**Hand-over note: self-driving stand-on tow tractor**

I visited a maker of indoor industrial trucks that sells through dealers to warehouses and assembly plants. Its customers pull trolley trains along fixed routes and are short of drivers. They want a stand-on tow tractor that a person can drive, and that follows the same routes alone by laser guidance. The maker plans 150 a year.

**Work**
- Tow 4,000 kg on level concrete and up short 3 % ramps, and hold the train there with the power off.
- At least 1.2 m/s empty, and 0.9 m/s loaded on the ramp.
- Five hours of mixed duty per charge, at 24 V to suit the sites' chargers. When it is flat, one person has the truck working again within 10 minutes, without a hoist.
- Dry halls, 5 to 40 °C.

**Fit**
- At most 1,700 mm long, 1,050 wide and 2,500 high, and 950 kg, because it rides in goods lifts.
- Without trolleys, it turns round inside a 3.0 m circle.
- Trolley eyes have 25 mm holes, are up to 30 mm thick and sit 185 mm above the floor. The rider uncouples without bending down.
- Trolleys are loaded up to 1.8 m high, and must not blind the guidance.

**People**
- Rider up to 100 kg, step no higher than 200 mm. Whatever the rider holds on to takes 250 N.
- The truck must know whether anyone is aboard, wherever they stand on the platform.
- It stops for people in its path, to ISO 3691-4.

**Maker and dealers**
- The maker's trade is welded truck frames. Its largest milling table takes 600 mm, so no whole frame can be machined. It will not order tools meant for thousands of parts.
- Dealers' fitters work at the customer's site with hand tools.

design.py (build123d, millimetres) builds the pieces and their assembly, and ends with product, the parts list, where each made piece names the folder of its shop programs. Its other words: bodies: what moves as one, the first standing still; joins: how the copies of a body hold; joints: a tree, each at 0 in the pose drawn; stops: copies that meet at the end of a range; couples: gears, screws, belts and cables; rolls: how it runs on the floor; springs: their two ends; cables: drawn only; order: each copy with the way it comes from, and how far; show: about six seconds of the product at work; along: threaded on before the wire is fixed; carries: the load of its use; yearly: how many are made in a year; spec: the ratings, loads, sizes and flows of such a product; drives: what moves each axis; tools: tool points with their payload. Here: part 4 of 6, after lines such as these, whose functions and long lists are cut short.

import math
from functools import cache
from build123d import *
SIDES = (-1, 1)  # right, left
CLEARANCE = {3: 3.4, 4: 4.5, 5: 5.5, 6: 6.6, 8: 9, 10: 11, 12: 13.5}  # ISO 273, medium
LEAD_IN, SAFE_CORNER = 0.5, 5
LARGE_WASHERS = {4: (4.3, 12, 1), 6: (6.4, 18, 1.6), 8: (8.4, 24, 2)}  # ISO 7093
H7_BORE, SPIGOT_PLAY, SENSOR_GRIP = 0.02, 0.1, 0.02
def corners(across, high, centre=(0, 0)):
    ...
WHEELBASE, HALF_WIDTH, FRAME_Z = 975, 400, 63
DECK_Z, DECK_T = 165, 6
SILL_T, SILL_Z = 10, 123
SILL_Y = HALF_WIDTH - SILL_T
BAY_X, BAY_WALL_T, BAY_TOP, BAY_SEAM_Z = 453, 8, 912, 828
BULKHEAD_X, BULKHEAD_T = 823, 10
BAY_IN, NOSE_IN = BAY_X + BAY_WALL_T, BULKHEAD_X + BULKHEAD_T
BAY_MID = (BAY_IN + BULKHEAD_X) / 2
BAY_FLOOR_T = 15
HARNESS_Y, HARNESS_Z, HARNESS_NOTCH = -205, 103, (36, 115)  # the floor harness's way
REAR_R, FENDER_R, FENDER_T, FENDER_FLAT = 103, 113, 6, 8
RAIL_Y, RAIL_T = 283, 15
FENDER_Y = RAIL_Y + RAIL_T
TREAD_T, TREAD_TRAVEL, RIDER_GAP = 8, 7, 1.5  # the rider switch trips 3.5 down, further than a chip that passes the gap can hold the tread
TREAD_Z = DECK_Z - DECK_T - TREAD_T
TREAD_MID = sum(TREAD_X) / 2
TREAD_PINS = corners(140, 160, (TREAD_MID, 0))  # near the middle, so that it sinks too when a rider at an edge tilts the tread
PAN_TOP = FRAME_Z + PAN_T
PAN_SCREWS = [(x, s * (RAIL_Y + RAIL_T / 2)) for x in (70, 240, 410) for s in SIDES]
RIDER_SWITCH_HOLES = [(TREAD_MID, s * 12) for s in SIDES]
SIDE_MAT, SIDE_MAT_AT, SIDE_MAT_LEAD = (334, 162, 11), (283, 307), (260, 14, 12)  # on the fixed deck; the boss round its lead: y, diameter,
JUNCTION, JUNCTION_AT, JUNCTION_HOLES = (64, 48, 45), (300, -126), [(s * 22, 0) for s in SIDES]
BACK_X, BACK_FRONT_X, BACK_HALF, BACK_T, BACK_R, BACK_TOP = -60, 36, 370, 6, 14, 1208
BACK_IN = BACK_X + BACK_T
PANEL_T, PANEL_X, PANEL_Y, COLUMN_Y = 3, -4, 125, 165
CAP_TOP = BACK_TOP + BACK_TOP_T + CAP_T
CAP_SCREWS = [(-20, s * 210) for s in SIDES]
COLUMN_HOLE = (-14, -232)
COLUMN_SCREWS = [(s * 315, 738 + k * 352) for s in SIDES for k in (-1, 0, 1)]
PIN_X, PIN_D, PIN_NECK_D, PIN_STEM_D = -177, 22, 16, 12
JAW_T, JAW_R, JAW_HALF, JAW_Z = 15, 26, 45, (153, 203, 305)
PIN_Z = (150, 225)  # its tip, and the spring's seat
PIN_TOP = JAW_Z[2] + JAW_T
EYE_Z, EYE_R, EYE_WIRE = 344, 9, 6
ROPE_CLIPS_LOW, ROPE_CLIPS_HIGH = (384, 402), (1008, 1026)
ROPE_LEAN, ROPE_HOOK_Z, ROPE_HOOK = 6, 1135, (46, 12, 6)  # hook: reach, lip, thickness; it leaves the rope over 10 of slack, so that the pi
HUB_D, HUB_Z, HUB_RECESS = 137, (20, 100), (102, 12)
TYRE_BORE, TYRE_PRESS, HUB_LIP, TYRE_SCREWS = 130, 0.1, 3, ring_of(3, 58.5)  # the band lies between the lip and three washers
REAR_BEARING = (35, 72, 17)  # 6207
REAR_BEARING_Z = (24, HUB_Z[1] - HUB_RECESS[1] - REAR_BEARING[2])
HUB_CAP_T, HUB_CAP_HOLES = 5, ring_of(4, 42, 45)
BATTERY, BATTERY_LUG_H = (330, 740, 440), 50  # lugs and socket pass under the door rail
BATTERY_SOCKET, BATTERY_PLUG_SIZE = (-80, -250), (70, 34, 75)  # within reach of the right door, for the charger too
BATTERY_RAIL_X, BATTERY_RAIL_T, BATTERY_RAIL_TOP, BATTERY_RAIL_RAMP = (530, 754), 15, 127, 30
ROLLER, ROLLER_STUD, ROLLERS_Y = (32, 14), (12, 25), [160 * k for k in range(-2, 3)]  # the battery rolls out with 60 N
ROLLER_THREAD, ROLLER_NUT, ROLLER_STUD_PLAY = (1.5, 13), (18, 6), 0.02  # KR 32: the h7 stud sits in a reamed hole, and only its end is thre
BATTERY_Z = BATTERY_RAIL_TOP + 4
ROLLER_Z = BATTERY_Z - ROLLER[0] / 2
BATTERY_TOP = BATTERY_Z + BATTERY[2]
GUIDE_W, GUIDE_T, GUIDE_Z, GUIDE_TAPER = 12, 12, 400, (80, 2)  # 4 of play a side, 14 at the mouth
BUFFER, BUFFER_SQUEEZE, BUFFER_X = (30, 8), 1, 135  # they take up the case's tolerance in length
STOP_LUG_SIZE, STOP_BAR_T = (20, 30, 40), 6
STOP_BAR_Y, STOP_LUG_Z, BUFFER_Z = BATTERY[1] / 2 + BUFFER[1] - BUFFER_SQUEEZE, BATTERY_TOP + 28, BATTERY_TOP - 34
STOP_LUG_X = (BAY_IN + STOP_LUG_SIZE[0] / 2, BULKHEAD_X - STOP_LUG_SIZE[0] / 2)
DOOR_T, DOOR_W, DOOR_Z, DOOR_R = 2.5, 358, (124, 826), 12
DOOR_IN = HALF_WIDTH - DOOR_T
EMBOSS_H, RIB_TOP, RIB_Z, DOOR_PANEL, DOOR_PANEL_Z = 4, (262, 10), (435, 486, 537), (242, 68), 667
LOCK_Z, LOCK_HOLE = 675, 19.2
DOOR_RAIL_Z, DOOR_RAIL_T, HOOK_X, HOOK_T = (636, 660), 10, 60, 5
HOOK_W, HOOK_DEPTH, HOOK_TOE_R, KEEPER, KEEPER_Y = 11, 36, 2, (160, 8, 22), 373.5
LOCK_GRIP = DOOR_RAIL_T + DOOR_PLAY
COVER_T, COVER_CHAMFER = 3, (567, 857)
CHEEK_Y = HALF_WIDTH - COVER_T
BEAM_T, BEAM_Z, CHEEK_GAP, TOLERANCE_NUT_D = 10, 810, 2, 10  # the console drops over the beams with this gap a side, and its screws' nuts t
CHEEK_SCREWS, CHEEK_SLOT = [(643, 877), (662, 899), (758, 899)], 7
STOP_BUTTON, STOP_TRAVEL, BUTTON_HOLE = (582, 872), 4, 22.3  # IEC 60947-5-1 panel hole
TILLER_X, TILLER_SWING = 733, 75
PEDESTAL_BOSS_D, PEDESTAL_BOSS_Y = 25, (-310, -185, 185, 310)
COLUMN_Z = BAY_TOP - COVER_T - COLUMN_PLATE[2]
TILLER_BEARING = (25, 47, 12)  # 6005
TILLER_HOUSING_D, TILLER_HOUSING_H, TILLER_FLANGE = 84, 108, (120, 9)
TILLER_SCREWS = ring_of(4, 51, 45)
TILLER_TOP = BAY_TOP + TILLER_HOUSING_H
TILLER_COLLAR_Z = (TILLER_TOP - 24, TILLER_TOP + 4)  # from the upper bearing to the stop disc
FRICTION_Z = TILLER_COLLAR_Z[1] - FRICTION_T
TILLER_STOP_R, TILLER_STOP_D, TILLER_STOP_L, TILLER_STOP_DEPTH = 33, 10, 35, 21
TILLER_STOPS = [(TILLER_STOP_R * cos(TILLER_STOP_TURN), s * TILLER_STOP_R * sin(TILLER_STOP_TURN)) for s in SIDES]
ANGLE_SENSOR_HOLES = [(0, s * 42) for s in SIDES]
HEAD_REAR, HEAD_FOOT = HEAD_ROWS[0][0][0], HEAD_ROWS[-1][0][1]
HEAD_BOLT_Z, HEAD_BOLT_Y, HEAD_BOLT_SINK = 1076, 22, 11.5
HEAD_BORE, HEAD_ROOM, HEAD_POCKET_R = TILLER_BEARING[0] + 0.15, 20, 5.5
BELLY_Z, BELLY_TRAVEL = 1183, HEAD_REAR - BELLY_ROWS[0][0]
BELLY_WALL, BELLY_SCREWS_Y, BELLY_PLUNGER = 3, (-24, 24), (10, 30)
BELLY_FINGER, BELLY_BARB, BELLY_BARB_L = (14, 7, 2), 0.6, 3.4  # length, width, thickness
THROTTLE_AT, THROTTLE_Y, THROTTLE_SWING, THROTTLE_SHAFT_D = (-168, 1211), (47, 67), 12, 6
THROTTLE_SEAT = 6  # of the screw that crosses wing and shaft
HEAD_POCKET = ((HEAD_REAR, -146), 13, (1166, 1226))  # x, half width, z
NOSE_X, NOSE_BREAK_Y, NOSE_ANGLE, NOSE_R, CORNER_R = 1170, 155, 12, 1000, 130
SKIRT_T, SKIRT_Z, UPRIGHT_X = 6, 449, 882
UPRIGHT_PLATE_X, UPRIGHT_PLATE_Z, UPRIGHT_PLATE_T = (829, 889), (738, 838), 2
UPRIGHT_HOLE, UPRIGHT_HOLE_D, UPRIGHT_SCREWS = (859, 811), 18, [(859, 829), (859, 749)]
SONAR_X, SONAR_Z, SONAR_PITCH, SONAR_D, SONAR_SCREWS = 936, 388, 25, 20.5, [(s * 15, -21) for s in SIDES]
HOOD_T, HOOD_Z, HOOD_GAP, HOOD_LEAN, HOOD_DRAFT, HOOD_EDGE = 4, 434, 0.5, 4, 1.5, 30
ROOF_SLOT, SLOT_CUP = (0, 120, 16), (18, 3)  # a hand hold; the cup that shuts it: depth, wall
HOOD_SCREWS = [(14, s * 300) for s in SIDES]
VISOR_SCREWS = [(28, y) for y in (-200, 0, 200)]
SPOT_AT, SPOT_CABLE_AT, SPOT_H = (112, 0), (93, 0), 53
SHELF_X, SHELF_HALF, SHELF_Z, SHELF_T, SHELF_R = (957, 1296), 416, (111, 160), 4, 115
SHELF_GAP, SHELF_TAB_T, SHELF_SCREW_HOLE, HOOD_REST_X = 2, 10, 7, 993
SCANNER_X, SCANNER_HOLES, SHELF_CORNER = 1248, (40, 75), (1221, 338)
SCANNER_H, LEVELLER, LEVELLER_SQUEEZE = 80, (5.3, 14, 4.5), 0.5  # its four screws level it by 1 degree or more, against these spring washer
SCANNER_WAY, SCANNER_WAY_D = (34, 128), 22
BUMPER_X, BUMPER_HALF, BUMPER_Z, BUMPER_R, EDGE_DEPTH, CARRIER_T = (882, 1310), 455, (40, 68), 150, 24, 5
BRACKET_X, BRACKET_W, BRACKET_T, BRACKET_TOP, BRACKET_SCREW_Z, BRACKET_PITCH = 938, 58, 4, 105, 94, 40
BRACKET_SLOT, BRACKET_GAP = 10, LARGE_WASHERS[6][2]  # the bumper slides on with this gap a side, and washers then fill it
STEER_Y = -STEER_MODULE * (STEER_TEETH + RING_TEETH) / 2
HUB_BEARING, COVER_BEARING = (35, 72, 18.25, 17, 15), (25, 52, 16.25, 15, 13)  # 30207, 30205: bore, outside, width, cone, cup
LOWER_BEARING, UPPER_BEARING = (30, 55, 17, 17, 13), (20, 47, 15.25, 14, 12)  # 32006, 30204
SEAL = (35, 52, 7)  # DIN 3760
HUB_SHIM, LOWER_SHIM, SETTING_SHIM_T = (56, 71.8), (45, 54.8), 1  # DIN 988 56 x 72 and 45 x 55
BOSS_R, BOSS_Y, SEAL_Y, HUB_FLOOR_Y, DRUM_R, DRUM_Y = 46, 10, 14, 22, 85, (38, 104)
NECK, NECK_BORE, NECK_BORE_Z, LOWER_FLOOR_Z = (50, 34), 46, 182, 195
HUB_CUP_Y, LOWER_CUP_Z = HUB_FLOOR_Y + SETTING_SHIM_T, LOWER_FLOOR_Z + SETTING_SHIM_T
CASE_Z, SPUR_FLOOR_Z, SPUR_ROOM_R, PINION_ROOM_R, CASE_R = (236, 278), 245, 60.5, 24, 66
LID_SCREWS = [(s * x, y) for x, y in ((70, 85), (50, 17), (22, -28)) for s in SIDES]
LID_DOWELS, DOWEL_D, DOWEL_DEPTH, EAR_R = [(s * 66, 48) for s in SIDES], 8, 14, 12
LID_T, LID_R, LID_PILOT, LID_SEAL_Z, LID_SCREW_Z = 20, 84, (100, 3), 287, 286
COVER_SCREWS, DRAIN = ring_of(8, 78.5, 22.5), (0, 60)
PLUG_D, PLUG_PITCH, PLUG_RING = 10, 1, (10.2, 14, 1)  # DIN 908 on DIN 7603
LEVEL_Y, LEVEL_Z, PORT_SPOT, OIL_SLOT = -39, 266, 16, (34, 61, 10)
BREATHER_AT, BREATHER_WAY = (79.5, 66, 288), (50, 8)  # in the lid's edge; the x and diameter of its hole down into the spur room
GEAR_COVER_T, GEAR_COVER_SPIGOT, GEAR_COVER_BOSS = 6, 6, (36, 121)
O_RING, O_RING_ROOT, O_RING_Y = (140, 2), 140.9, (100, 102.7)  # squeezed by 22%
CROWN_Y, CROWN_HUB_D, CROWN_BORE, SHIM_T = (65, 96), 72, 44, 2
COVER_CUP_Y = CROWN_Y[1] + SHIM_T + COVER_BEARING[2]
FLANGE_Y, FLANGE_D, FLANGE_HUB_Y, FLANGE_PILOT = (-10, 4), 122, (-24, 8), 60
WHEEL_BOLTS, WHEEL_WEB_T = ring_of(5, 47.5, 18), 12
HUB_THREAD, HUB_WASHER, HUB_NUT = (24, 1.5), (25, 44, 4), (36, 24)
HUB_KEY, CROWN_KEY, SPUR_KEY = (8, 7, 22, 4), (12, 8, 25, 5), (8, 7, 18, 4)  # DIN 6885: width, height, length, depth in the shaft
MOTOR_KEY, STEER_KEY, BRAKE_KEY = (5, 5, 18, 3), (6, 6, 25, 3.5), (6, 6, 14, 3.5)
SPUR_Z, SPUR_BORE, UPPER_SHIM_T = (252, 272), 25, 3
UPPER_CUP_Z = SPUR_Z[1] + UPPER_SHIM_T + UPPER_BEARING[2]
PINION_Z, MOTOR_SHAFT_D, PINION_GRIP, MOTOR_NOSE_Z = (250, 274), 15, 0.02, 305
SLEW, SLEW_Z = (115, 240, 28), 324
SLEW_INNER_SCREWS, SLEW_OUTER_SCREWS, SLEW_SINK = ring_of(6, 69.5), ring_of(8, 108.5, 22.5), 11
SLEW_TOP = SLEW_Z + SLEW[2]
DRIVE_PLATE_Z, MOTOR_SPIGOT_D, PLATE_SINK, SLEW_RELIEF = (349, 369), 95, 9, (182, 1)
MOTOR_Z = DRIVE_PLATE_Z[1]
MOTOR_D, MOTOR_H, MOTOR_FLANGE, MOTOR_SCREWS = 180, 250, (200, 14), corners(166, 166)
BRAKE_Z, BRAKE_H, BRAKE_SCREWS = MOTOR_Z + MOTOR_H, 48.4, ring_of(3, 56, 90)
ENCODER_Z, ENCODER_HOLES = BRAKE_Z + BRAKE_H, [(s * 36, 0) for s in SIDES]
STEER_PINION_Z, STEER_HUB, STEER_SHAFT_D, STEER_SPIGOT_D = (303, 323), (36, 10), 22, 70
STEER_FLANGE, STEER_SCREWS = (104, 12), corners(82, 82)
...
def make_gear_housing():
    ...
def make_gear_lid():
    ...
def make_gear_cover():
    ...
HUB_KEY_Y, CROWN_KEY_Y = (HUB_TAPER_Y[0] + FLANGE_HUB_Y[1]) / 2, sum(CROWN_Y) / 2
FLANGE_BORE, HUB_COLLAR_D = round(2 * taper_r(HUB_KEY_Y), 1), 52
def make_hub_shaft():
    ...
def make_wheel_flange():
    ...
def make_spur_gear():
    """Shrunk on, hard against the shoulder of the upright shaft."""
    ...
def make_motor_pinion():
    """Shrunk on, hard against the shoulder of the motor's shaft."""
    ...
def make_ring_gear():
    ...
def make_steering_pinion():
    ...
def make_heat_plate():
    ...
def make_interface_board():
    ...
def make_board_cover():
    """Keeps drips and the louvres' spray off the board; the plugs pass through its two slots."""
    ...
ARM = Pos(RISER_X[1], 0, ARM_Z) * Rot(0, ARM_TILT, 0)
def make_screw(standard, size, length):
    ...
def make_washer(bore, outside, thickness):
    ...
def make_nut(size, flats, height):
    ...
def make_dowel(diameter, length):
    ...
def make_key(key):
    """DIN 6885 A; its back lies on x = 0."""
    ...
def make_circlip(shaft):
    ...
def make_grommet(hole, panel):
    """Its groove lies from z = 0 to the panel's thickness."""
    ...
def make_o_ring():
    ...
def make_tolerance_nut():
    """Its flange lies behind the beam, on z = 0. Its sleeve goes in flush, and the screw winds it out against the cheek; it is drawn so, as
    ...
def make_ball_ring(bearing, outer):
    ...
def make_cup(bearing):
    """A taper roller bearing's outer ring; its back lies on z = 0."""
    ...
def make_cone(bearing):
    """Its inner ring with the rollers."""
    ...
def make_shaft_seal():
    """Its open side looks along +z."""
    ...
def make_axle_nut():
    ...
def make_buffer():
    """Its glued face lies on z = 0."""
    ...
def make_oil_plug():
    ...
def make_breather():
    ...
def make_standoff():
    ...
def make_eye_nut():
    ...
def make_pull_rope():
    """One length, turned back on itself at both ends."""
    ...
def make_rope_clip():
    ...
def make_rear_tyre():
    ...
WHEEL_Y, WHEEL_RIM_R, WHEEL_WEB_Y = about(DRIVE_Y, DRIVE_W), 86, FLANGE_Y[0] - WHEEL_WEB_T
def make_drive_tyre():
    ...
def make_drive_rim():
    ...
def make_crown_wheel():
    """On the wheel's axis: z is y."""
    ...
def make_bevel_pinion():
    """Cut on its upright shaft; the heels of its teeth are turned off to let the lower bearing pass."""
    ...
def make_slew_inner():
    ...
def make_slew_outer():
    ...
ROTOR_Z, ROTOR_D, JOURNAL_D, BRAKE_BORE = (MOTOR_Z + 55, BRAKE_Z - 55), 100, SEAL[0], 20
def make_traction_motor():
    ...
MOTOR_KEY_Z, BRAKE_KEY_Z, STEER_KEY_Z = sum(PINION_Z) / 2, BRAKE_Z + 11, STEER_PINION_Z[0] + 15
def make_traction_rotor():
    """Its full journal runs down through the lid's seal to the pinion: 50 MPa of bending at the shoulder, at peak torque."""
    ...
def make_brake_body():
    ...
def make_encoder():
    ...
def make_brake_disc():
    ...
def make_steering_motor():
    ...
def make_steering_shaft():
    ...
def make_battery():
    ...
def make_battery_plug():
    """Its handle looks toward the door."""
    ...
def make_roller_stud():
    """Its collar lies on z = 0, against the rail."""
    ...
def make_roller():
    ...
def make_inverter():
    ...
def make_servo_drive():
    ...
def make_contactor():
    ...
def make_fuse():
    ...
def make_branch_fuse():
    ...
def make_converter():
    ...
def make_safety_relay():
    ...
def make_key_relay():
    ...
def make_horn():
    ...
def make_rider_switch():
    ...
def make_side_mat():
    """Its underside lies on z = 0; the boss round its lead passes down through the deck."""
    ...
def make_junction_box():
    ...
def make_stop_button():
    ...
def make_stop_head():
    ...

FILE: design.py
LOCK_FACE = DOOR_T + EMBOSS_H


def make_lock():
    """In the door's frame."""
    with BuildPart() as lock:
        turned([(6.03, -LOCK_GRIP + 0.1), (9.5, -LOCK_GRIP + 0.1, LEAD_IN), (9.5, LOCK_FACE), (14, LOCK_FACE), (14, LOCK_FACE + 3, 1.5), (8.03, LOCK_FACE + 3), (8.03, LOCK_FACE), (6.03, LOCK_FACE)])
    return lock.part


def make_lock_barrel():
    with BuildPart() as barrel:
        turned([(0, -LOCK_GRIP), (6, -LOCK_GRIP), (6, LOCK_FACE + 0.03), (8, LOCK_FACE + 0.03), (8, LOCK_FACE + 3, 0.5), (0, LOCK_FACE + 3)])
        block(span(4), span(4), (-LOCK_GRIP - 2.8, -LOCK_GRIP), 1)
        block(span(1), span(5), (LOCK_FACE, LOCK_FACE + 3), mode=CUT)
        holes("z", (-LOCK_GRIP - 3, -1), 5)
    return barrel.part


def make_lock_tongue():
    with BuildPart() as tongue:
        block(span(9.5), (-35, 9.5), (-LOCK_GRIP - 3, -LOCK_GRIP), 6)
        block(span(4.05), span(4.05), (-LOCK_GRIP - 3, -LOCK_GRIP), 1, CUT)
    return tongue.part


def make_angle_sensor():
    with BuildPart() as sensor:
        rounds("z", (-16, 0), 62)
        block(span(7), span(48), (-4, 0), 4)
        rounds("x", (-42, -28), 12, [(0, -9)])
        holes("z", (-16, 0), 34.06)
        holes("z", (-4, 0), CLEARANCE[4], ANGLE_SENSOR_HOLES)
    return sensor.part


def make_throttle_sensor():
    (rear, front), half, (low, high) = HEAD_POCKET
    with BuildPart() as sensor:
        pad("x", (THROTTLE_AT[0] - 12, front), oblong(span(half), (THROTTLE_AT[1] - 12, high), HEAD_POCKET_R))
        holes("y", span(half), 12.06, [THROTTLE_AT])
    return sensor.part


def make_belly_switch():
    """Its flange lies on z = 0, its plunger rises along z."""
    with BuildPart() as switch:
        block(span(30), span(10), (0, 5), 4)
        block(span(11), span(11), (-20, 0), 3)
        holes("z", (0, 5), CLEARANCE[4], [(y, 0) for y in BELLY_SCREWS_Y])
        block(about(0, BELLY_PLUNGER[0] + 0.06), about(0, BELLY_PLUNGER[0] + 0.06), (-10, 5), mode=CUT)
    return switch.part


def make_belly_plunger():
    side, high = BELLY_PLUNGER
    groove = high - BELLY_FINGER[0]
    with BuildPart() as plunger:
        block(about(0, side), about(0, side), (BELLY_TRAVEL + 1 - 10, high))
        for s in SIDES:
            block((s * side / 2, s * (side / 2 - BELLY_BARB - 0.2)), about(0, side), (groove, groove + BELLY_BARB_L + 0.1), mode=CUT)
    return plunger.part


def make_sonar():
    with BuildPart() as sonar:
        block(span(28), (-28, 16), (-22, 0), 4)
        for s in SIDES:
            turned([(0, 0), (SONAR_D / 2, 0), (SONAR_D / 2, SKIRT_T + 1.5, 0.6), (6, SKIRT_T + 1.5), (6, 2), (0, 2)], at=Pos(s * SONAR_PITCH / 2, 0))
        holes("z", (-10, 0), 4, SONAR_SCREWS)
    return sonar.part


SCANNER_Z = SHELF_Z[1] - SHELF_T - LEVELLER[2] + LEVELLER_SQUEEZE


def make_scanner():
    """Hangs under the shelf; its window looks out between lip and bumper."""
    with BuildPart() as scanner:
        block(span(32), span(55), (-42, 0), 6)
        turned([(0, -SCANNER_H), (26, -SCANNER_H, 2), (26, 4 - SCANNER_H), (31, -46), (31, -42), (0, -42)])
        rounds("x", (-42, -32), 12, [(SCANNER_WAY[0], SCANNER_WAY[1] - SCANNER_Z)])
        holes("z", (-12, 0), 5, corners(*SCANNER_HOLES))
    return scanner.part


def make_safety_edge():
    low, high = BUMPER_Z
    with BuildPart() as edge:
        path = Pos(0, 0, low) * course(BUMPER_LINE)
        with BuildSketch(plane_at("x", BUMPER_X[0])):
            add(Face(course([(EDGE_DEPTH - BUMPER_HALF, low), (EDGE_DEPTH - BUMPER_HALF, high), (-BUMPER_HALF, high, 9), (-BUMPER_HALF, low + 15), (1.2 - BUMPER_HALF, low + 14),
                             (-BUMPER_HALF, low + 13), (-BUMPER_HALF, low, 9)], closed=True)))
        sweep(path=path)
    return edge.part


SPOT_AXIS = aim((4, 0, SPOT_H), (1, 0, 0))


def make_spot_lamp():
    """Stands on the hood's roof and shines along x."""
    with BuildPart() as lamp:
        add(SPOT_AXIS * Solid.revolve(Plane.XZ * Face(course([(0, -37), (41, -37, 17), (44, 16), (43, 16), (43, 18), (46, 18), (46, 37, 4), (39, 37), (39, 33), (0, 33)], closed=True)), 360, Axis.Z))
        block(span(11), span(16), (0, SPOT_H - 35), 4)
        rounds("z", (-20, 0), 8)
    return lamp.part


def lens(radius, level, at):
    with BuildPart() as glass:
        turned([(0, level), (radius, level), (radius, level + 3, 1), (0, level + 3)], at=at)
    return glass.part


def make_spot_lens():
    return lens(39, 33, SPOT_AXIS)


BEACON_AXIS = Rot(0, 0, -BEACON_TILT) * aim((0, 0, 36), (1, 0, 0))


def make_zone_lamp():
    """Its boss lies on z = 0, against the riser's side."""
    with BuildPart() as lamp:
        turned([(0, -24), (4, -24), (5, -12), (19, -9), (28, 12), (28, 46), (30, 46), (30, 64, 1), (0, 64)], at=BEACON_AXIS)
        with Locations(Rot(0, 0, -BEACON_TILT) * Pos(24, -14, 0)):
            Box(60, 40, 4, align=(Align.CENTER, Align.CENTER, Align.MIN))
            with Locations((0, -14, 0)):
                Box(60, 12, 50, align=(Align.CENTER, Align.CENTER, Align.MIN))
        rounds("z", (0, 24), 18)
        holes("z", (0, 14), 6)
    return lamp.part


def make_zone_lens():
    return lens(29, 64, BEACON_AXIS)


def make_lidar():
    high = HEIGHT - RISER_TOP
    with BuildPart() as lidar:
        turned([(0, 0), (30, 0), (30, high - 15), (36, high - 15, 1), (36, high - 8), (28, high), (0, high)])
        rounds("z", (-10, 0), 14)
        holes("z", (0, 10), 4, LIDAR_HOLES)
    return lidar.part


def make_camera():
    """Its back lies on x = 0."""
    deep, wide, high = CAMERA
    with BuildPart() as camera:
        pad("x", (0, deep), oblong(about(0, wide), about(0, high), high / 2 - 1))
        fillet(camera.faces().sort_by(Axis.X)[-1].edges(), 4)
        holes("x", (deep - 1, deep), 12, [(y, 0) for y in (-28, 0, 28)])
        holes("x", (0, 8), 3, [(y, 0) for y in CAMERA_HOLES_Y])
    return camera.part


def make_screen():
    xs, zs, face = (SCREEN_X[0] + 5, SCREEN_X[1] - 5), (SCREEN_Z[0] + 1, SCREEN_Z[1] - 1), SCREEN_T + SCREEN_DEPTH
    with BuildPart() as screen:
        pad("y", (SCREEN_T, face), oblong(xs, zs, 4))
        pad("y", (face - 1, face), oblong((xs[0] + 14, xs[1] - 14), (zs[0] + 30, zs[1] - 30), 2), CUT)
        holes("y", (SCREEN_T, SCREEN_T + 10), 4, SCREEN_SCREWS)
    return screen.part


def make_speaker():
    with BuildPart() as speaker:
        block(span(40), span(40), (0, 12), 2)
        rounds("z", (-22, 0), 48)
        for k in range(-4, 5):
            slots("z", (10, 12), 2 * math.sqrt(33 ** 2 - (7.5 * k) ** 2), 2.5, [(0, 7.5 * k)])
        holes("z", (0, 9), 4, SPEAKER_HOLES)
    return speaker.part


def make_service_port():
    with BuildPart() as port:
        block(span(20), span(41), (0, 7), 9)
        block(span(16), span(33), (7, 12), 12)
        fillet(port.faces().sort_by(Axis.Z)[-1].edges(), 3)
        block(span(11.5), span(20.5), (-20, 0), 3)
        holes("z", (0, 7), 4, PORT_HOLES)
    return port.part

def make_network_socket():
    """Its flange lies behind the panel, on z = 0."""
    with BuildPart() as socket:
        block(span(18), span(9), (-22, 0), 3)
        block(about(0, SOCKET[0]), about(0, SOCKET[1]), (0, BOX_T))
        block(span(6), span(4.5), (-12, BOX_T), mode=CUT)
        holes("z", (-8, 0), 3, SOCKET_HOLES)
    return socket.part


# ---------------------------------------------------------------- Places

UP, DOWN, FORWARD, BACKWARD = (0, 0, 1), (0, 0, -1), (1, 0, 0), (-1, 0, 0)
FLIP = Rot(180, 0, 0)


def flank(side, x, y, z):
    """On the right or left side: its z looks outward, its y up."""
    return Plane(origin=(x, side * y, z), x_dir=(-side, 0, 0), z_dir=(0, side, 0)).location


def facing(x, y, z):
    """Its z looks forward, its x to the left, its y up."""
    return Plane(origin=(x, y, z), x_dir=(0, 1, 0), z_dir=FORWARD).location


def on(place, pattern, level=0, flipped=False):
    return [place * Pos(u, v, level) * (FLIP if flipped else Pos()) for u, v in pattern]


def both(x, y, z=0):
    return [Pos(x, s * y, z) for s in SIDES]


DRIVE = Pos(WHEELBASE, 0, 0)
HUB_AXIS = DRIVE * AXLE
MESH = Rot(0, 0, 90)  # puts a tooth of the motor pinion into a gap of the spur gear
ROTOR, UPRIGHT_SHAFT, STEERING = DRIVE * MESH, DRIVE * UPRIGHT * MESH, DRIVE * Pos(0, STEER_Y)
TILLER = Pos(TILLER_X, 0, 0)
HITCH = Pos(PIN_X, 0, 0)
ROPE = HITCH * Pos(0, 0, EYE_Z) * Rot(0, ROPE_LEAN, 0) * Pos(0, 0, -EYE_Z)  # leans from the eye to its hook
SIDE_MATS = [Pos(SIDE_MAT_AT[0], s * SIDE_MAT_AT[1], DECK_Z) * Rot(0, 0, 90 - 90 * s) for s in SIDES]
REAR_AXLES = [flank(s, 0, FENDER_Y, REAR_R) for s in SIDES]
DOORS = [flank(s, BAY_MID, DOOR_IN, 0) for s in SIDES]
LOCKS = [at * Pos(0, LOCK_Z) for at in DOORS]
STOP_BUTTONS = [flank(s, STOP_BUTTON[0], HALF_WIDTH, STOP_BUTTON[1]) for s in SIDES]
SONARS = [flank(s, SONAR_X, HALF_WIDTH - SKIRT_T, SONAR_Z) for s in SIDES]
INDICATORS = [aim((BOX_X[0] - BOX_BACK_T, y, z), BACKWARD) for y, z in INDICATOR_AT]
POSTS = both(POST_X, POST_Y)
BOX_SIDE = flank(-1, 0, BOX_HALF, 0)
KEY_SWITCH, SPEAKER, PORT, NETWORK_SOCKET = BOX_SIDE * Pos(*KEY_AT), BOX_SIDE * Pos(*SPEAKER_AT), BOX_SIDE * Pos(*PORT_AT), BOX_SIDE * Pos(*SOCKET_AT, -BOX_T)
ZONE_LAMP = flank(-1, BEACON_AT[0], RISER_HALF, BEACON_AT[1])
BELLY_SWITCH = TILLER * Plane(origin=(HEAD_REAR, 0, BELLY_Z), x_dir=(0, 1, 0), z_dir=BACKWARD).location
THROTTLE_AXIS = TILLER * Pos(THROTTLE_AT[0], 0, THROTTLE_AT[1])
THROTTLES = [THROTTLE_AXIS * Pos(0, s * sum(THROTTLE_Y) / 2, 0) for s in SIDES]
SPOT = ROOF * Pos(*SPOT_AT)
BATTERY_PLUG = Pos(BAY_MID + BATTERY_SOCKET[0], BATTERY_SOCKET[1], BATTERY_TOP + BATTERY_LUG_H)
TYRE_WASHERS = [at for axle in REAR_AXLES for at in on(axle, TYRE_SCREWS, HUB_Z[0], True)]
OIL_PORTS = [HUB_AXIS * Pos(*DRAIN, DRUM_Y[1] + GEAR_COVER_T), DRIVE * aim((0, LEVEL_Y, LEVEL_Z), (0, -1, 0)), DRIVE * aim(BREATHER_AT, FORWARD)]
RESET_BUTTON, AERIAL, HORN_BUTTON = flank(1, KEY_AT[0], BOX_HALF, KEY_AT[1]), Pos(*AERIAL_AT, BOX_Z[1]), TILLER * HORN_SEAT
ROLLERS = [aim((x - s * BATTERY_RAIL_T / 2, y, ROLLER_Z), (-s, 0, 0)) for s, x in zip(SIDES, BATTERY_RAIL_X) for y in ROLLERS_Y]
STOP_LUGS = [Pos(x, s * STOP_BAR_Y, STOP_LUG_Z) * Rot(0, 0, 90 - 90 * s) for s in SIDES for x in STOP_LUG_X]
SHELF_TABS = [Pos(0, 0, SHELF_Z[1] - SHELF_T - SHELF_TAB_T / 2) * turn for turn in (FLIP, Pos())]
CAMERA_PLACE = ARM * Pos(HOLDER_X[1], 0, sum(HOLDER_Z) / 2)


def round_nose(side_x, side_gap, front_gap):
    """Beside the skirt's right side, front and left side: x looks outward."""
    return [Pos(side_x, -HALF_WIDTH - side_gap) * Rot(0, 0, -90), Pos(NOSE_X + front_gap, 0), Pos(side_x, HALF_WIDTH + side_gap) * Rot(0, 0, 90)]


BUMPER_ARMS = round_nose(BRACKET_X, BRACKET_GAP, 0)
BUMPER_HOLES = [at * aim((0, s * BRACKET_PITCH / 2, BRACKET_SCREW_Z), FORWARD) for at in BUMPER_ARMS for s in SIDES]
HOOD_RESTS = [at * Pos(0, 0, HOOD_Z) * Rot(0, 0, 180) for at in round_nose(HOOD_REST_X, -SKIRT_T, -SKIRT_T)]


def panel_screws(at, pattern, x=HEAT_X):
    return on(facing(x, *at), pattern, FOOT_T)


# Standard, size, length and the place of each head
SCREWS = {
    "Pan screw": ("ISO7380", 6, 20, on(Pos(), PAN_SCREWS, FRAME_Z, True)),
    "Rider switch screw": ("ISO7380", 5, 20, on(Pos(), RIDER_SWITCH_HOLES, FRAME_Z, True)),
    "Junction screw": ("ISO7380", 4, 16, on(Pos(*JUNCTION_AT), JUNCTION_HOLES, FRAME_Z, True)),
    "Stop bar screw": ("ISO4762", 8, 20, [flank(s, x, STOP_BAR_Y + STOP_BAR_T, STOP_LUG_Z) for s in SIDES for x in STOP_LUG_X]),
    "Tongue screw": ("ISO7380", 5, 12, [at * Pos(0, 0, -LOCK_GRIP - 3) * FLIP for at in LOCKS]),
    "Hub cap screw": ("ISO10642", 5, 12, [at for axle in REAR_AXLES for at in on(axle, HUB_CAP_HOLES, HUB_Z[1] - HUB_RECESS[1] + HUB_CAP_T)]),
    "Tyre screw": ("ISO7380", 6, 12, [at * Pos(0, 0, LARGE_WASHERS[6][2]) for at in TYRE_WASHERS]),
    "Cap screw": ("ISO7380", 4, 8, on(Pos(), CAP_SCREWS, CAP_TOP)),
    "Column screw": ("ISO7380", 5, 6, on(facing(BACK_FRONT_X, 0, 0), COLUMN_SCREWS)),
    "Post screw": ("ISO7380", 8, 25, [aim((BACK_X, s * POST_Y, z), BACKWARD) for s in SIDES for z in POST_SCREWS_Z]),
    "Cheek screw": ("ISO7380", 4, 16, [flank(s, x, HALF_WIDTH, z) for s in SIDES for x, z in CHEEK_SCREWS]),
    "Pedestal screw": ("ISO4762", 6, 25, on(TILLER, [(0, y) for y in PEDESTAL_BOSS_Y], COLUMN_Z, True)),
    "Housing screw": ("ISO4762", 8, 20, on(TILLER, TILLER_SCREWS, BAY_TOP + TILLER_FLANGE[1])),
    "Angle sensor screw": ("ISO4762", 4, 10, on(TILLER, ANGLE_SENSOR_HOLES, COLUMN_Z - 4, True)),
    "Head screw": ("ISO4762", 6, 16, [flank(s, TILLER_X, HEAD_BOLT_Y, HEAD_BOLT_Z) for s in SIDES]),
    "Grip screw": ("ISO4762", 5, 20, [TILLER * at for at in grip_screws()]),
    "Belly switch screw": ("ISO4762", 4, 12, on(BELLY_SWITCH, [(y, 0) for y in BELLY_SCREWS_Y], 5)),
    "Throttle screw": ("ISO7380", 3, 12, [at * Pos(0, 0, THROTTLE_SEAT) for at in THROTTLES]),
    "Hood screw": ("ISO7380", 6, 12, on(ROOF, HOOD_SCREWS, LARGE_WASHERS[6][2])),
    "Visor screw": ("ISO7380", 4, 10, on(ROOF, VISOR_SCREWS, -HOOD_T - LARGE_WASHERS[4][2], True)),
    "Sonar screw": ("ISO7380", 4, 12, [at for sonar in SONARS for at in on(sonar, SONAR_SCREWS, SKIRT_T)]),
    "Upright screw": ("ISO7380", 4, 8, [flank(s, x, HALF_WIDTH + UPRIGHT_PLATE_T, z) for s in SIDES for x, z in UPRIGHT_SCREWS]),
    "Shelf screw": ("ISO7380", 5, 12, on(Pos(), SHELF_SCREWS, SHELF_Z[1])),
    "Scanner screw": ("ISO7380", 5, 16, on(Pos(), SCANNER_SCREWS, SHELF_Z[1])),
    "Bumper screw": ("ISO7380", 6, 12, [at * Pos(0, 0, BRACKET_T) for at in BUMPER_HOLES]),
    "Plate screw": ("ISO4762", 12, 40, on(DRIVE, PLATE_SCREWS, MOTOR_Z)),
    "Gear cover screw": ("ISO4762", 6, 16, on(HUB_AXIS, COVER_SCREWS, DRUM_Y[1] + GEAR_COVER_T)),
    "Gear lid screw": ("ISO4762", 8, 25, on(DRIVE, LID_SCREWS, LID_SCREW_Z)),
    "Wheel bolt": ("ISO4017", 12, 25, on(HUB_AXIS, WHEEL_BOLTS, WHEEL_WEB_Y, True)),
    "Inner ring screw": ("ISO4762", 10, 55, on(DRIVE, SLEW_INNER_SCREWS, SLEW_TOP - SLEW_SINK)),
    "Outer ring screw": ("ISO4762", 8, 30, on(DRIVE, SLEW_OUTER_SCREWS, MOTOR_Z - PLATE_SINK)),
    "Motor screw": ("ISO4762", 10, 30, on(DRIVE, MOTOR_SCREWS, MOTOR_Z + MOTOR_FLANGE[1])),
    "Brake screw": ("ISO4762", 6, 60, on(DRIVE, BRAKE_SCREWS, BRAKE_Z + BRAKE_H)),
    "Encoder screw": ("ISO4762", 4, 10, on(DRIVE, ENCODER_HOLES, ENCODER_Z + 3)),
    "Steering screw": ("ISO4762", 8, 25, on(STEERING, STEER_SCREWS, MOTOR_Z + STEER_FLANGE[1])),
    "Heat plate screw": ("ISO4762", 8, 16, on(facing(HEAT_X, 0, 0), HEAT_PLATE_SCREWS)),
    "Inverter screw": ("ISO4762", 6, 12, panel_screws(INVERTER_AT, INVERTER_HOLES)),
    "Panel screw": ("ISO4762", 5, 12, panel_screws(SERVO_AT, SERVO_HOLES) + panel_screws(CONTACTOR_AT, CONTACTOR_HOLES) + panel_screws(FUSE_AT, FUSE_HOLES)),
    "Small panel screw": ("ISO4762", 4, 12, panel_screws(CONVERTER_AT, CONVERTER_HOLES) + panel_screws(RELAY_AT, RELAY_HOLES)
                          + panel_screws(STEER_FUSE_AT, BRANCH_HOLES) + panel_screws(CONTROL_FUSE_AT, BRANCH_HOLES) + panel_screws(KEY_RELAY_AT, KEY_RELAY_HOLES) + panel_screws(HORN_AT, HORN_HOLES)),
    "Board cover screw": ("ISO4762", 4, 12, panel_screws(BOARD_AT, BOARD_COVER_HOLES)),
    "Board screw": ("ISO4762", 3, 6, on(facing(HEAT_X, *BOARD_AT), BOARD_HOLES, BOARD_LIFT + BOARD[2])),
    "Box screw": ("ISO4762", 8, 16, [at for post_at in POSTS for at in on(post_at, POST_FLANGE_HOLES, POST_Z[1], True)]),
    "Box lid screw": ("ISO7380", 4, 6, on(facing(BOX_X[1], 0, 0), BOX_SCREWS, BOX_T)),
    "Computer screw": ("ISO4762", 3, 8, panel_screws(COMPUTER_AT, COMPUTER_HOLES, BOX_X[0]) + panel_screws(RADIO_AT, RADIO_HOLES, BOX_X[0])),
    "Fitting screw": ("ISO7380", 4, 8, on(SPEAKER, SPEAKER_HOLES, -BOX_T, True) + on(PORT, PORT_HOLES, -BOX_T, True)),
    "Socket screw": ("ISO7380", 3, 8, on(NETWORK_SOCKET, SOCKET_HOLES, BOX_T)),
    "Lidar screw": ("ISO4762", 4, 10, on(Pos(LIDAR_X, 0), LIDAR_HOLES, RISER_TOP - RISER_T, True)),
    "Zone lamp screw": ("ISO4762", 6, 12, on(ZONE_LAMP, [(0, 0)], -RISER_T, True)),
    "Arm screw": ("ISO4762", 4, 8, on(facing(RISER_X[1], 0, 0), ARM_SCREWS, ARM_T)),
    "Holder screw": ("ISO7380", 3, 6, [ARM * flank(s, x, ARM_HALF, z) for s in SIDES for x, z in HOLDER_SCREWS]),
    "Camera screw": ("ISO4762", 3, 8, [CAMERA_PLACE * aim((-ARM_T, y, 0), BACKWARD) for y in CAMERA_HOLES_Y]),
    "Saddle screw": ("ISO7380", 4, 8, [aim((POST_X, POST_Y - POST / 2 - SADDLE_T, z), (0, -1, 0)) for z in SADDLE_SCREWS_Z]),
    "Screen screw": ("ISO7380", 4, 12, [aim((x, SCREEN_Y - SADDLE_T, z), (0, -1, 0)) for x, z in SCREEN_SCREWS]),
}


def fitted(name):
    *kind, places = SCREWS[name]
    return [at * make_screw(*kind) for at in places]


def put(places, make, *sizes):
    piece = make(*sizes)
    return [at * piece for at in places]


def on_axles(*levels):
    return [axle * Pos(0, 0, level) for axle in REAR_AXLES for level in levels]


TILLER_BEARINGS = [TILLER * Pos(0, 0, z) for z in (BAY_TOP, TILLER_COLLAR_Z[0] - TILLER_BEARING[2])]
PANEL_NUTS = [at * Pos(0, 0, -t - 5) for at, t in [(STOP_BUTTONS[0], COVER_T), (STOP_BUTTONS[1], COVER_T), (KEY_SWITCH, BOX_T), *[(at, BOX_BACK_T) for at in INDICATORS],
                                                    (RESET_BUTTON, BOX_T), (AERIAL, BOX_T)]]

if __name__ == "__main__":
    assembly = Compound(children=[
        Pos(BAY_MID, 0, FRAME_Z) * make_bay_floor(),  # Bay floor-1
        *put(both(0, SILL_Y + SILL_T / 2), make_sill),  # Sill
        Pos(BAY_X, 0, 0) * make_bay_wall(),  # Bay wall-1
        Pos(BULKHEAD_X, 0, 0) * make_bulkhead(),  # Bulkhead-1
        *put([Pos(x, 0, 0) for x in BATTERY_RAIL_X], make_battery_rail),  # Battery rail
        *put([Pos(BAY_IN, 0, GUIDE_Z), Pos(BULKHEAD_X, 0, GUIDE_Z) * Rot(0, 0, 180)], make_battery_guide),  # Battery guide
        *put(STOP_LUGS, make_stop_lug),  # Stop lug
        *put(both(BAY_MID, KEEPER_Y - KEEPER[1] / 2, FRAME_Z + BAY_FLOOR_T), make_hook_keeper),  # Hook keeper
        *put(both(BAY_MID, DOOR_IN - DOOR_RAIL_T / 2), make_door_rail),  # Door rail
        *put(both(0, CHEEK_Y - CHEEK_GAP - BEAM_T / 2), make_bay_beam),  # Bay beam
        *put(both(0, RAIL_Y + RAIL_T / 2), make_rail),  # Rail
        *put(REAR_AXLES, make_stub_axle),  # Stub axle
        Pos(BACK_IN, 0, 0) * make_rear_beam(),  # Rear beam-1
        Pos() * make_deck(),  # Deck-1
        *put(both(0, (FENDER_Y + HALF_WIDTH) / 2), make_fender),  # Fender
        Pos() * make_backrest_shell(),  # Backrest shell-1
        *put(both(BACK_IN, POST_Y), make_post_pad),  # Post pad
        Pos() * make_backrest_panel(),  # Backrest panel-1
        *fitted("Column screw"),  # Column screw
        Pos(0, 0, BACK_TOP) * make_backrest_top(),  # Backrest top-1
        Pos(BACK_X, 0, ROPE_HOOK_Z) * make_rope_hook(),  # Rope hook-1
        Pos() * make_hitch_box(),  # Hitch box-1
        *put([HITCH * Pos(0, 0, z) for z in JAW_Z[:2]], make_hitch_jaw),  # Hitch jaw
        HITCH * Pos(0, 0, JAW_Z[1] + JAW_T) * make_hitch_tube(),  # Hitch tube-1
        HITCH * Pos(0, 0, JAW_Z[2]) * make_hitch_top(),  # Hitch top-1
        DRIVE * make_nose_deck(),  # Nose deck-1
        *put([DRIVE * Pos(x, y, NOSE_DECK_Z[1]) * Rot(0, 0, turn) for x, y, turn in PLATE_SEATS], make_plate_seat),  # Plate seat
        DRIVE * make_drive_plate(),  # Drive plate-1
        *fitted("Plate screw"),  # Plate screw
        *put(both(NOSE_IN, GUSSET_Y, NOSE_DECK_Z[0]), make_gusset),  # Gusset
        Pos() * make_skirt(),  # Skirt-1
        *put(both(0, HALF_WIDTH + UPRIGHT_PLATE_T / 2), make_upright_plate),  # Upright plate
        *fitted("Upright screw"),  # Upright screw
        *put(HOOD_RESTS, make_hood_rest),  # Hood rest
        *put([Pos(0, y, 0) for along, y in HOOD_SCREWS], make_hood_bracket),  # Hood bracket
        *put(ROLLERS, make_roller_stud),  # Roller stud
        *put(ROLLERS, make_roller),  # Roller
        *put([at * Pos(0, 0, -BATTERY_RAIL_T) * FLIP for at in ROLLERS], make_nut, ROLLER_STUD[0], *ROLLER_NUT),  # Roller nut
        Pos(BAY_MID, 0, BATTERY_Z) * make_battery(),  # Battery-1
        BATTERY_PLUG * make_battery_plug(),  # Battery plug-1
        *put(both(BAY_MID, STOP_BAR_Y + STOP_BAR_T / 2), make_stop_bar),  # Stop bar
        *put([flank(s, BAY_MID + k * BUFFER_X, STOP_BAR_Y, BUFFER_Z) for s in SIDES for k in SIDES], make_buffer),  # Battery buffer
        *fitted("Stop bar screw"),  # Stop bar screw
        *put(DOORS, make_door),  # Door
        *put([at * Pos(s * HOOK_X, 0) for at in DOORS for s in SIDES], make_door_hook),  # Door hook
        *put(LOCKS, make_lock),  # Door lock
        *put(LOCKS, make_lock_barrel),  # Lock barrel
        *put([at * Pos(0, 0, EMBOSS_H - 4) for at in LOCKS], make_nut, 19, 22, 4),  # Lock nut
        *put(LOCKS, make_lock_tongue),  # Lock tongue
        *fitted("Tongue screw"),  # Tongue screw
        *put(REAR_AXLES, make_rear_hub),  # Rear hub
        *put(REAR_AXLES, make_rear_tyre),  # Rear tyre
        *put(TYRE_WASHERS, make_washer, *LARGE_WASHERS[6]),  # Tyre washer
        *fitted("Tyre screw"),  # Tyre screw
        *put(on_axles(*REAR_BEARING_Z), make_ball_ring, REAR_BEARING, True),  # Wheel bearing outer ring
        *put(on_axles(*REAR_BEARING_Z), make_ball_ring, REAR_BEARING, False),  # Wheel bearing inner ring
        *put(on_axles(REAR_BEARING_Z[0] + REAR_BEARING[2]), make_bearing_spacer),  # Bearing spacer
        *put(on_axles(HUB_Z[1] - HUB_RECESS[1]), make_hub_cap),  # Hub cap
        *fitted("Hub cap screw"),  # Hub cap screw
        *put(on_axles(HUB_Z[1] - HUB_RECESS[1]), make_axle_nut),  # Axle nut
        Pos(0, 0, FRAME_Z) * make_floor_pan(),  # Floor pan-1
        *fitted("Pan screw"),  # Pan screw
        Pos(TREAD_MID, 0, PAN_TOP) * make_rider_switch(),  # Rider switch-1
        *fitted("Rider switch screw"),  # Rider switch screw
        Pos(*JUNCTION_AT, PAN_TOP) * make_junction_box(),  # Junction box-1
        *fitted("Junction screw"),  # Junction screw
        Pos(0, 0, TREAD_Z) * make_tread_plate(),  # Tread plate-1
        *put(on(Pos(), TREAD_PINS), make_tread_pin),  # Tread pin
        *put(on(Pos(), TREAD_PINS, PAN_TOP), make_tread_spring),  # Tread spring
        Pos(0, 0, TREAD_Z + TREAD_T) * make_mat(),  # Mat-1
        *put(SIDE_MATS, make_side_mat),  # Side mat
        HITCH * make_hitch_pin(),  # Hitch pin-1
        HITCH * Pos(0, 0, PIN_Z[1]) * make_hitch_spring(),  # Hitch spring-1
        HITCH * Pos(0, 0, PIN_TOP) * make_eye_nut(),  # Eye nut-1
        ROPE * make_pull_rope(),  # Pull rope-1
        *put([ROPE * Pos(0, 0, z) * MESH for z in ROPE_CLIPS_LOW + ROPE_CLIPS_HIGH], make_rope_clip),  # Rope clip
        Pos(0, 0, CAP_TOP) * make_backrest_cap(),  # Backrest cap-1
        *fitted("Cap screw"),  # Cap screw
        Pos(PANEL_X, 0, 0) * make_back_pad(),  # Back pad-1
        DRIVE * make_gear_housing(),  # Gear housing-1
        HUB_AXIS * Pos(0, 0, SEAL_Y) * make_shaft_seal(),  # Shaft seal-1
        DRIVE * Pos(0, 0, LID_SEAL_Z + SEAL[2]) * FLIP * make_shaft_seal(),  # Shaft seal-2
        HUB_AXIS * Pos(0, 0, HUB_CUP_Y) * make_cup(HUB_BEARING),  # Hub bearing cup-1
        HUB_AXIS * Pos(0, 0, HUB_CUP_Y) * make_cone(HUB_BEARING),  # Hub bearing cone-1
        HUB_AXIS * Pos(0, 0, HUB_FLOOR_Y) * make_washer(*HUB_SHIM, SETTING_SHIM_T),  # Backlash shim-1
        HUB_AXIS * Pos(0, 0, COVER_CUP_Y) * FLIP * make_cup(COVER_BEARING),  # Cover bearing cup-1
        HUB_AXIS * Pos(0, 0, COVER_CUP_Y) * FLIP * make_cone(COVER_BEARING),  # Cover bearing cone-1
        UPRIGHT_SHAFT * Pos(0, 0, LOWER_CUP_Z) * make_cup(LOWER_BEARING),  # Lower bearing cup-1
        UPRIGHT_SHAFT * Pos(0, 0, LOWER_CUP_Z) * make_cone(LOWER_BEARING),  # Lower bearing cone-1
        UPRIGHT_SHAFT * Pos(0, 0, LOWER_FLOOR_Z) * make_washer(*LOWER_SHIM, SETTING_SHIM_T),  # Depth shim-1
        UPRIGHT_SHAFT * Pos(0, 0, UPPER_CUP_Z) * FLIP * make_cup(UPPER_BEARING),  # Upper bearing cup-1
        UPRIGHT_SHAFT * Pos(0, 0, UPPER_CUP_Z) * FLIP * make_cone(UPPER_BEARING),  # Upper bearing cone-1
        UPRIGHT_SHAFT * make_bevel_pinion(),  # Bevel pinion-1
        UPRIGHT_SHAFT * key_place(SPUR_KEY, SPUR_BORE, sum(SPUR_Z) / 2) * make_key(SPUR_KEY),  # Spur key-1
        UPRIGHT_SHAFT * make_spur_gear(),  # Spur gear-1
        UPRIGHT_SHAFT * Pos(0, 0, SPUR_Z[1]) * make_washer(UPPER_BEARING[0] + 0.1, 32, UPPER_SHIM_T),  # Upper shim-1
        HUB_AXIS * make_hub_shaft(),  # Hub shaft-1
        HUB_AXIS * key_place(CROWN_KEY, CROWN_BORE, CROWN_KEY_Y) * make_key(CROWN_KEY),  # Crown key-1
        HUB_AXIS * make_crown_wheel(),  # Crown wheel-1
        HUB_AXIS * Pos(0, 0, CROWN_Y[1]) * make_washer(COVER_BEARING[0] + 0.1, 42, SHIM_T),  # Crown shim-1
        HUB_AXIS * make_gear_cover(),  # Gear cover-1
        *fitted("Gear cover screw"),  # Gear cover screw
        HUB_AXIS * Pos(0, 0, sum(O_RING_Y) / 2) * make_o_ring(),  # O-ring-1
        *put(OIL_PORTS, make_washer, *PLUG_RING),  # Sealing ring
        *put([at * Pos(0, 0, PLUG_RING[2]) for at in OIL_PORTS[:2]], make_oil_plug),  # Oil plug
        OIL_PORTS[2] * Pos(0, 0, PLUG_RING[2]) * make_breather(),  # Breather-1
        HUB_AXIS * key_place(HUB_KEY, FLANGE_BORE, HUB_KEY_Y) * make_key(HUB_KEY),  # Hub key-1
        HUB_AXIS * make_wheel_flange(),  # Wheel flange-1
        HUB_AXIS * Pos(0, 0, FLANGE_HUB_Y[0]) * FLIP * make_washer(*HUB_WASHER),  # Hub washer-1
        HUB_AXIS * Pos(0, 0, FLANGE_HUB_Y[0] - HUB_WASHER[2]) * FLIP * make_nut(HUB_THREAD[0], *HUB_NUT),  # Hub nut-1
        HUB_AXIS * make_drive_rim(),  # Drive rim-1
        HUB_AXIS * make_drive_tyre(),  # Drive tyre-1
        *fitted("Wheel bolt"),  # Wheel bolt
        *put(on(DRIVE, LID_DOWELS, CASE_Z[1] - DOWEL_DEPTH), make_dowel, DOWEL_D, 2 * DOWEL_DEPTH),  # Lid dowel
        DRIVE * make_gear_lid(),  # Gear lid-1
        *fitted("Gear lid screw"),  # Gear lid screw
        DRIVE * make_ring_gear(),  # Ring gear-1
        DRIVE * Pos(0, 0, SLEW_Z) * make_slew_inner(),  # Slewing ring inner-1
        DRIVE * Pos(0, 0, SLEW_Z) * make_slew_outer(),  # Slewing ring outer-1
        *fitted("Inner ring screw"),  # Inner ring screw
        *fitted("Outer ring screw"),  # Outer ring screw
        DRIVE * make_traction_motor(),  # Traction motor-1
        ROTOR * make_traction_rotor(),  # Traction rotor-1

        ROTOR * key_place(MOTOR_KEY, MOTOR_SHAFT_D, MOTOR_KEY_Z) * make_key(MOTOR_KEY),  # Motor key-1
        ROTOR * make_motor_pinion(),  # Motor pinion-1
        ROTOR * Pos(0, 0, PINION_Z[0] - 1) * make_circlip(MOTOR_SHAFT_D),  # Motor circlip-1
        *fitted("Motor screw"),  # Motor screw
        ROTOR * key_place(BRAKE_KEY, BRAKE_BORE, BRAKE_KEY_Z) * make_key(BRAKE_KEY),  # Brake key-1
        ROTOR * Pos(0, 0, BRAKE_Z) * make_brake_disc(),  # Brake disc-1
        DRIVE * Pos(0, 0, BRAKE_Z) * make_brake_body(),  # Brake-1
        *fitted("Brake screw"),  # Brake screw
        DRIVE * Pos(0, 0, ENCODER_Z) * make_encoder(),  # Encoder-1
        ROTOR * Pos(0, 0, ENCODER_Z + 1) * make_washer(12 - SENSOR_GRIP, 24, 18),  # Encoder rotor-1
        *fitted("Encoder screw"),  # Encoder screw
        STEERING * make_steering_motor(),  # Steering motor-1
        STEERING * make_steering_shaft(),  # Steering shaft-1
        STEERING * key_place(STEER_KEY, STEER_SHAFT_D, STEER_KEY_Z) * make_key(STEER_KEY),  # Steering key-1
        STEERING * make_steering_pinion(),  # Steering pinion-1
        STEERING * Pos(0, 0, STEER_PINION_Z[0] - 1.2) * make_circlip(STEER_SHAFT_D),  # Steering circlip-1
        *fitted("Steering screw"),  # Steering screw
        *put([facing(BULKHEAD_X, *way) for way in BULKHEAD_WAYS], make_grommet, WAY_D, BULKHEAD_T),  # Bulkhead grommet
        facing(NOSE_X - SKIRT_T, *SCANNER_WAY) * make_grommet(SCANNER_WAY_D, SKIRT_T),  # Skirt grommet-1
        Pos(*COLUMN_HOLE, DECK_Z - DECK_T) * make_grommet(POST_WAY_D, DECK_T),  # Deck grommet-1
        *put([facing(BAY_X, HARNESS_Y, HARNESS_Z), *both(POST_X, POST_Y, BOX_FLOOR_Z)], make_grommet, POST_WAY_D, BAY_WALL_T),  # Harness grommet
        *put(on(DRIVE, PLATE_CABLE_HOLES, NOSE_DECK_Z[0]), make_grommet, PLATE_CABLE_D, NOSE_DECK_T),  # Plate grommet
        Pos(NOSE_IN, 0, 0) * make_heat_plate(),  # Heat plate-1
        *fitted("Heat plate screw"),  # Heat plate screw
        facing(HEAT_X, *INVERTER_AT) * make_inverter(),  # Traction inverter-1
        facing(HEAT_X, *SERVO_AT) * make_servo_drive(),  # Steering drive-1
        facing(HEAT_X, *CONTACTOR_AT) * make_contactor(),  # Contactor-1
        facing(HEAT_X, *FUSE_AT) * make_fuse(),  # Main fuse-1
        facing(HEAT_X, *STEER_FUSE_AT) * make_branch_fuse(),  # Steering fuse-1
        facing(HEAT_X, *CONTROL_FUSE_AT) * make_branch_fuse(),  # Control fuse-1
        facing(HEAT_X, *CONVERTER_AT) * make_converter(),  # Converter-1
        facing(HEAT_X, *RELAY_AT) * make_safety_relay(),  # Safety relay-1
        facing(HEAT_X, *KEY_RELAY_AT) * make_key_relay(),  # Key relay-1
        facing(HEAT_X, *HORN_AT) * make_horn(),  # Horn-1
        *put(on(facing(HEAT_X, *BOARD_AT), BOARD_HOLES), make_standoff),  # Standoff
        facing(HEAT_X + BOARD_LIFT, *BOARD_AT) * make_interface_board(),  # Interface board-1
        *fitted("Inverter screw"),  # Inverter screw
        *fitted("Panel screw"),  # Panel screw
        *fitted("Small panel screw"),  # Small panel screw
        *fitted("Board screw"),  # Board screw
        facing(HEAT_X, *BOARD_AT) * make_board_cover(),  # Board cover-1
        *fitted("Board cover screw"),  # Board cover screw
        *put(SONARS, make_sonar),  # Sonar
        *fitted("Sonar screw"),  # Sonar screw
        Pos() * make_bumper_carrier(),  # Bumper carrier-1
        *put(BUMPER_ARMS[::2], make_bumper_bracket),  # Bumper bracket
        BUMPER_ARMS[1] * make_bumper_stay(),  # Bumper stay-1
        Pos() * make_safety_edge(),  # Safety edge-1
        *put([at * FLIP for at in BUMPER_HOLES[:2] + BUMPER_HOLES[4:]], make_washer, *LARGE_WASHERS[6]),  # Bumper washer
        *fitted("Bumper screw"),  # Bumper screw
        Pos() * make_shelf(),  # Shelf-1
        Pos() * make_shelf_lip(),  # Shelf lip-1
        *put(SHELF_TABS, make_shelf_tab),  # Shelf tab
        Pos(NOSE_X, 0, SHELF_Z[1] - SHELF_T) * make_hood_rest(),  # Shelf rest-1
        *fitted("Shelf screw"),  # Shelf screw
        Pos(SCANNER_X, 0, SCANNER_Z) * make_scanner(),  # Safety scanner-1
        *put(on(Pos(), SCANNER_SCREWS, SHELF_Z[1] - SHELF_T, True), make_washer, *LEVELLER),  # Levelling washer
        *fitted("Scanner screw"),  # Scanner screw
        Pos() * make_hood(),  # Hood-1
        ROOF * Pos(ROOF_SLOT[0], 0, -HOOD_T) * make_slot_cup(),  # Slot cup-1
        *put(on(ROOF, HOOD_SCREWS), make_washer, *LARGE_WASHERS[6]),  # Hood washer
        *fitted("Hood screw"),  # Hood screw
        Pos() * make_visor(),  # Visor-1
        *put(on(ROOF, VISOR_SCREWS, -HOOD_T, True), make_washer, *LARGE_WASHERS[4]),  # Visor washer
        *fitted("Visor screw"),  # Visor screw
        SPOT * make_spot_lamp(),  # Spot lamp-1
        SPOT * make_spot_lens(),  # Spot lens-1
        SPOT * Pos(0, 0, -HOOD_T - 2) * make_washer(*LARGE_WASHERS[8]),  # Lamp washer-1
        SPOT * Pos(0, 0, -HOOD_T - 8.8) * make_nut(8, 13, 6.8),  # Lamp nut-1
        Pos() * make_bay_cover(),  # Bay cover-1
        *put(both(0, CHEEK_Y + COVER_T / 2), make_cheek),  # Cheek
        *put([flank(s, x, CHEEK_Y - CHEEK_GAP - BEAM_T, z) for s in SIDES for x, z in CHEEK_SCREWS], make_tolerance_nut),  # Tolerance nut
        TILLER * Pos(0, 0, COLUMN_Z) * make_column_plate(),  # Column plate-1
        *fitted("Cheek screw"),  # Cheek screw
        *put(STOP_BUTTONS, make_stop_button),  # Stop button
        *put(STOP_BUTTONS, make_stop_head),  # Stop button head
        *put(PANEL_NUTS, make_washer, 22, 29, 5),  # Panel nut
        Pos() * make_pedestal(),  # Pedestal-1
        *put([TILLER * Pos(0, y, BAY_TOP) for y in PEDESTAL_BOSS_Y], make_pedestal_boss),  # Pedestal boss
        *fitted("Pedestal screw"),  # Pedestal screw
        TILLER * Pos(0, 0, BAY_TOP) * make_tiller_housing(),  # Handlebar housing-1
        *fitted("Housing screw"),  # Housing screw
        *put(TILLER_BEARINGS, make_ball_ring, TILLER_BEARING, True),  # Handlebar bearing outer ring
        *put(TILLER_BEARINGS, make_ball_ring, TILLER_BEARING, False),  # Handlebar bearing inner ring
        TILLER * make_tiller_shaft(),  # Handlebar shaft-1
        TILLER * Pos(0, 0, BAY_TOP - 1.2) * make_circlip(TILLER_BEARING[0]),  # Handlebar circlip-1
        *put(on(TILLER, TILLER_STOPS, TILLER_TOP - TILLER_STOP_DEPTH), make_dowel, TILLER_STOP_D, TILLER_STOP_L),  # Stop pin
        TILLER * Pos(0, 0, TILLER_COLLAR_Z[1]) * make_stop_disc(),  # Stop disc-1
        TILLER * Pos(0, 0, TILLER_COLLAR_Z[0]) * make_friction_spring(),  # Friction spring-1
        TILLER * Pos(0, 0, FRICTION_Z) * make_friction_washer(),  # Friction washer-1
        TILLER * Pos(0, 0, COLUMN_Z) * make_angle_sensor(),  # Angle sensor-1
        TILLER * Pos(0, 0, COLUMN_Z - 16) * make_washer(TILLER_BEARING[0] - SENSOR_GRIP, 34, 16),  # Angle sensor rotor-1
        *fitted("Angle sensor screw"),  # Angle sensor screw
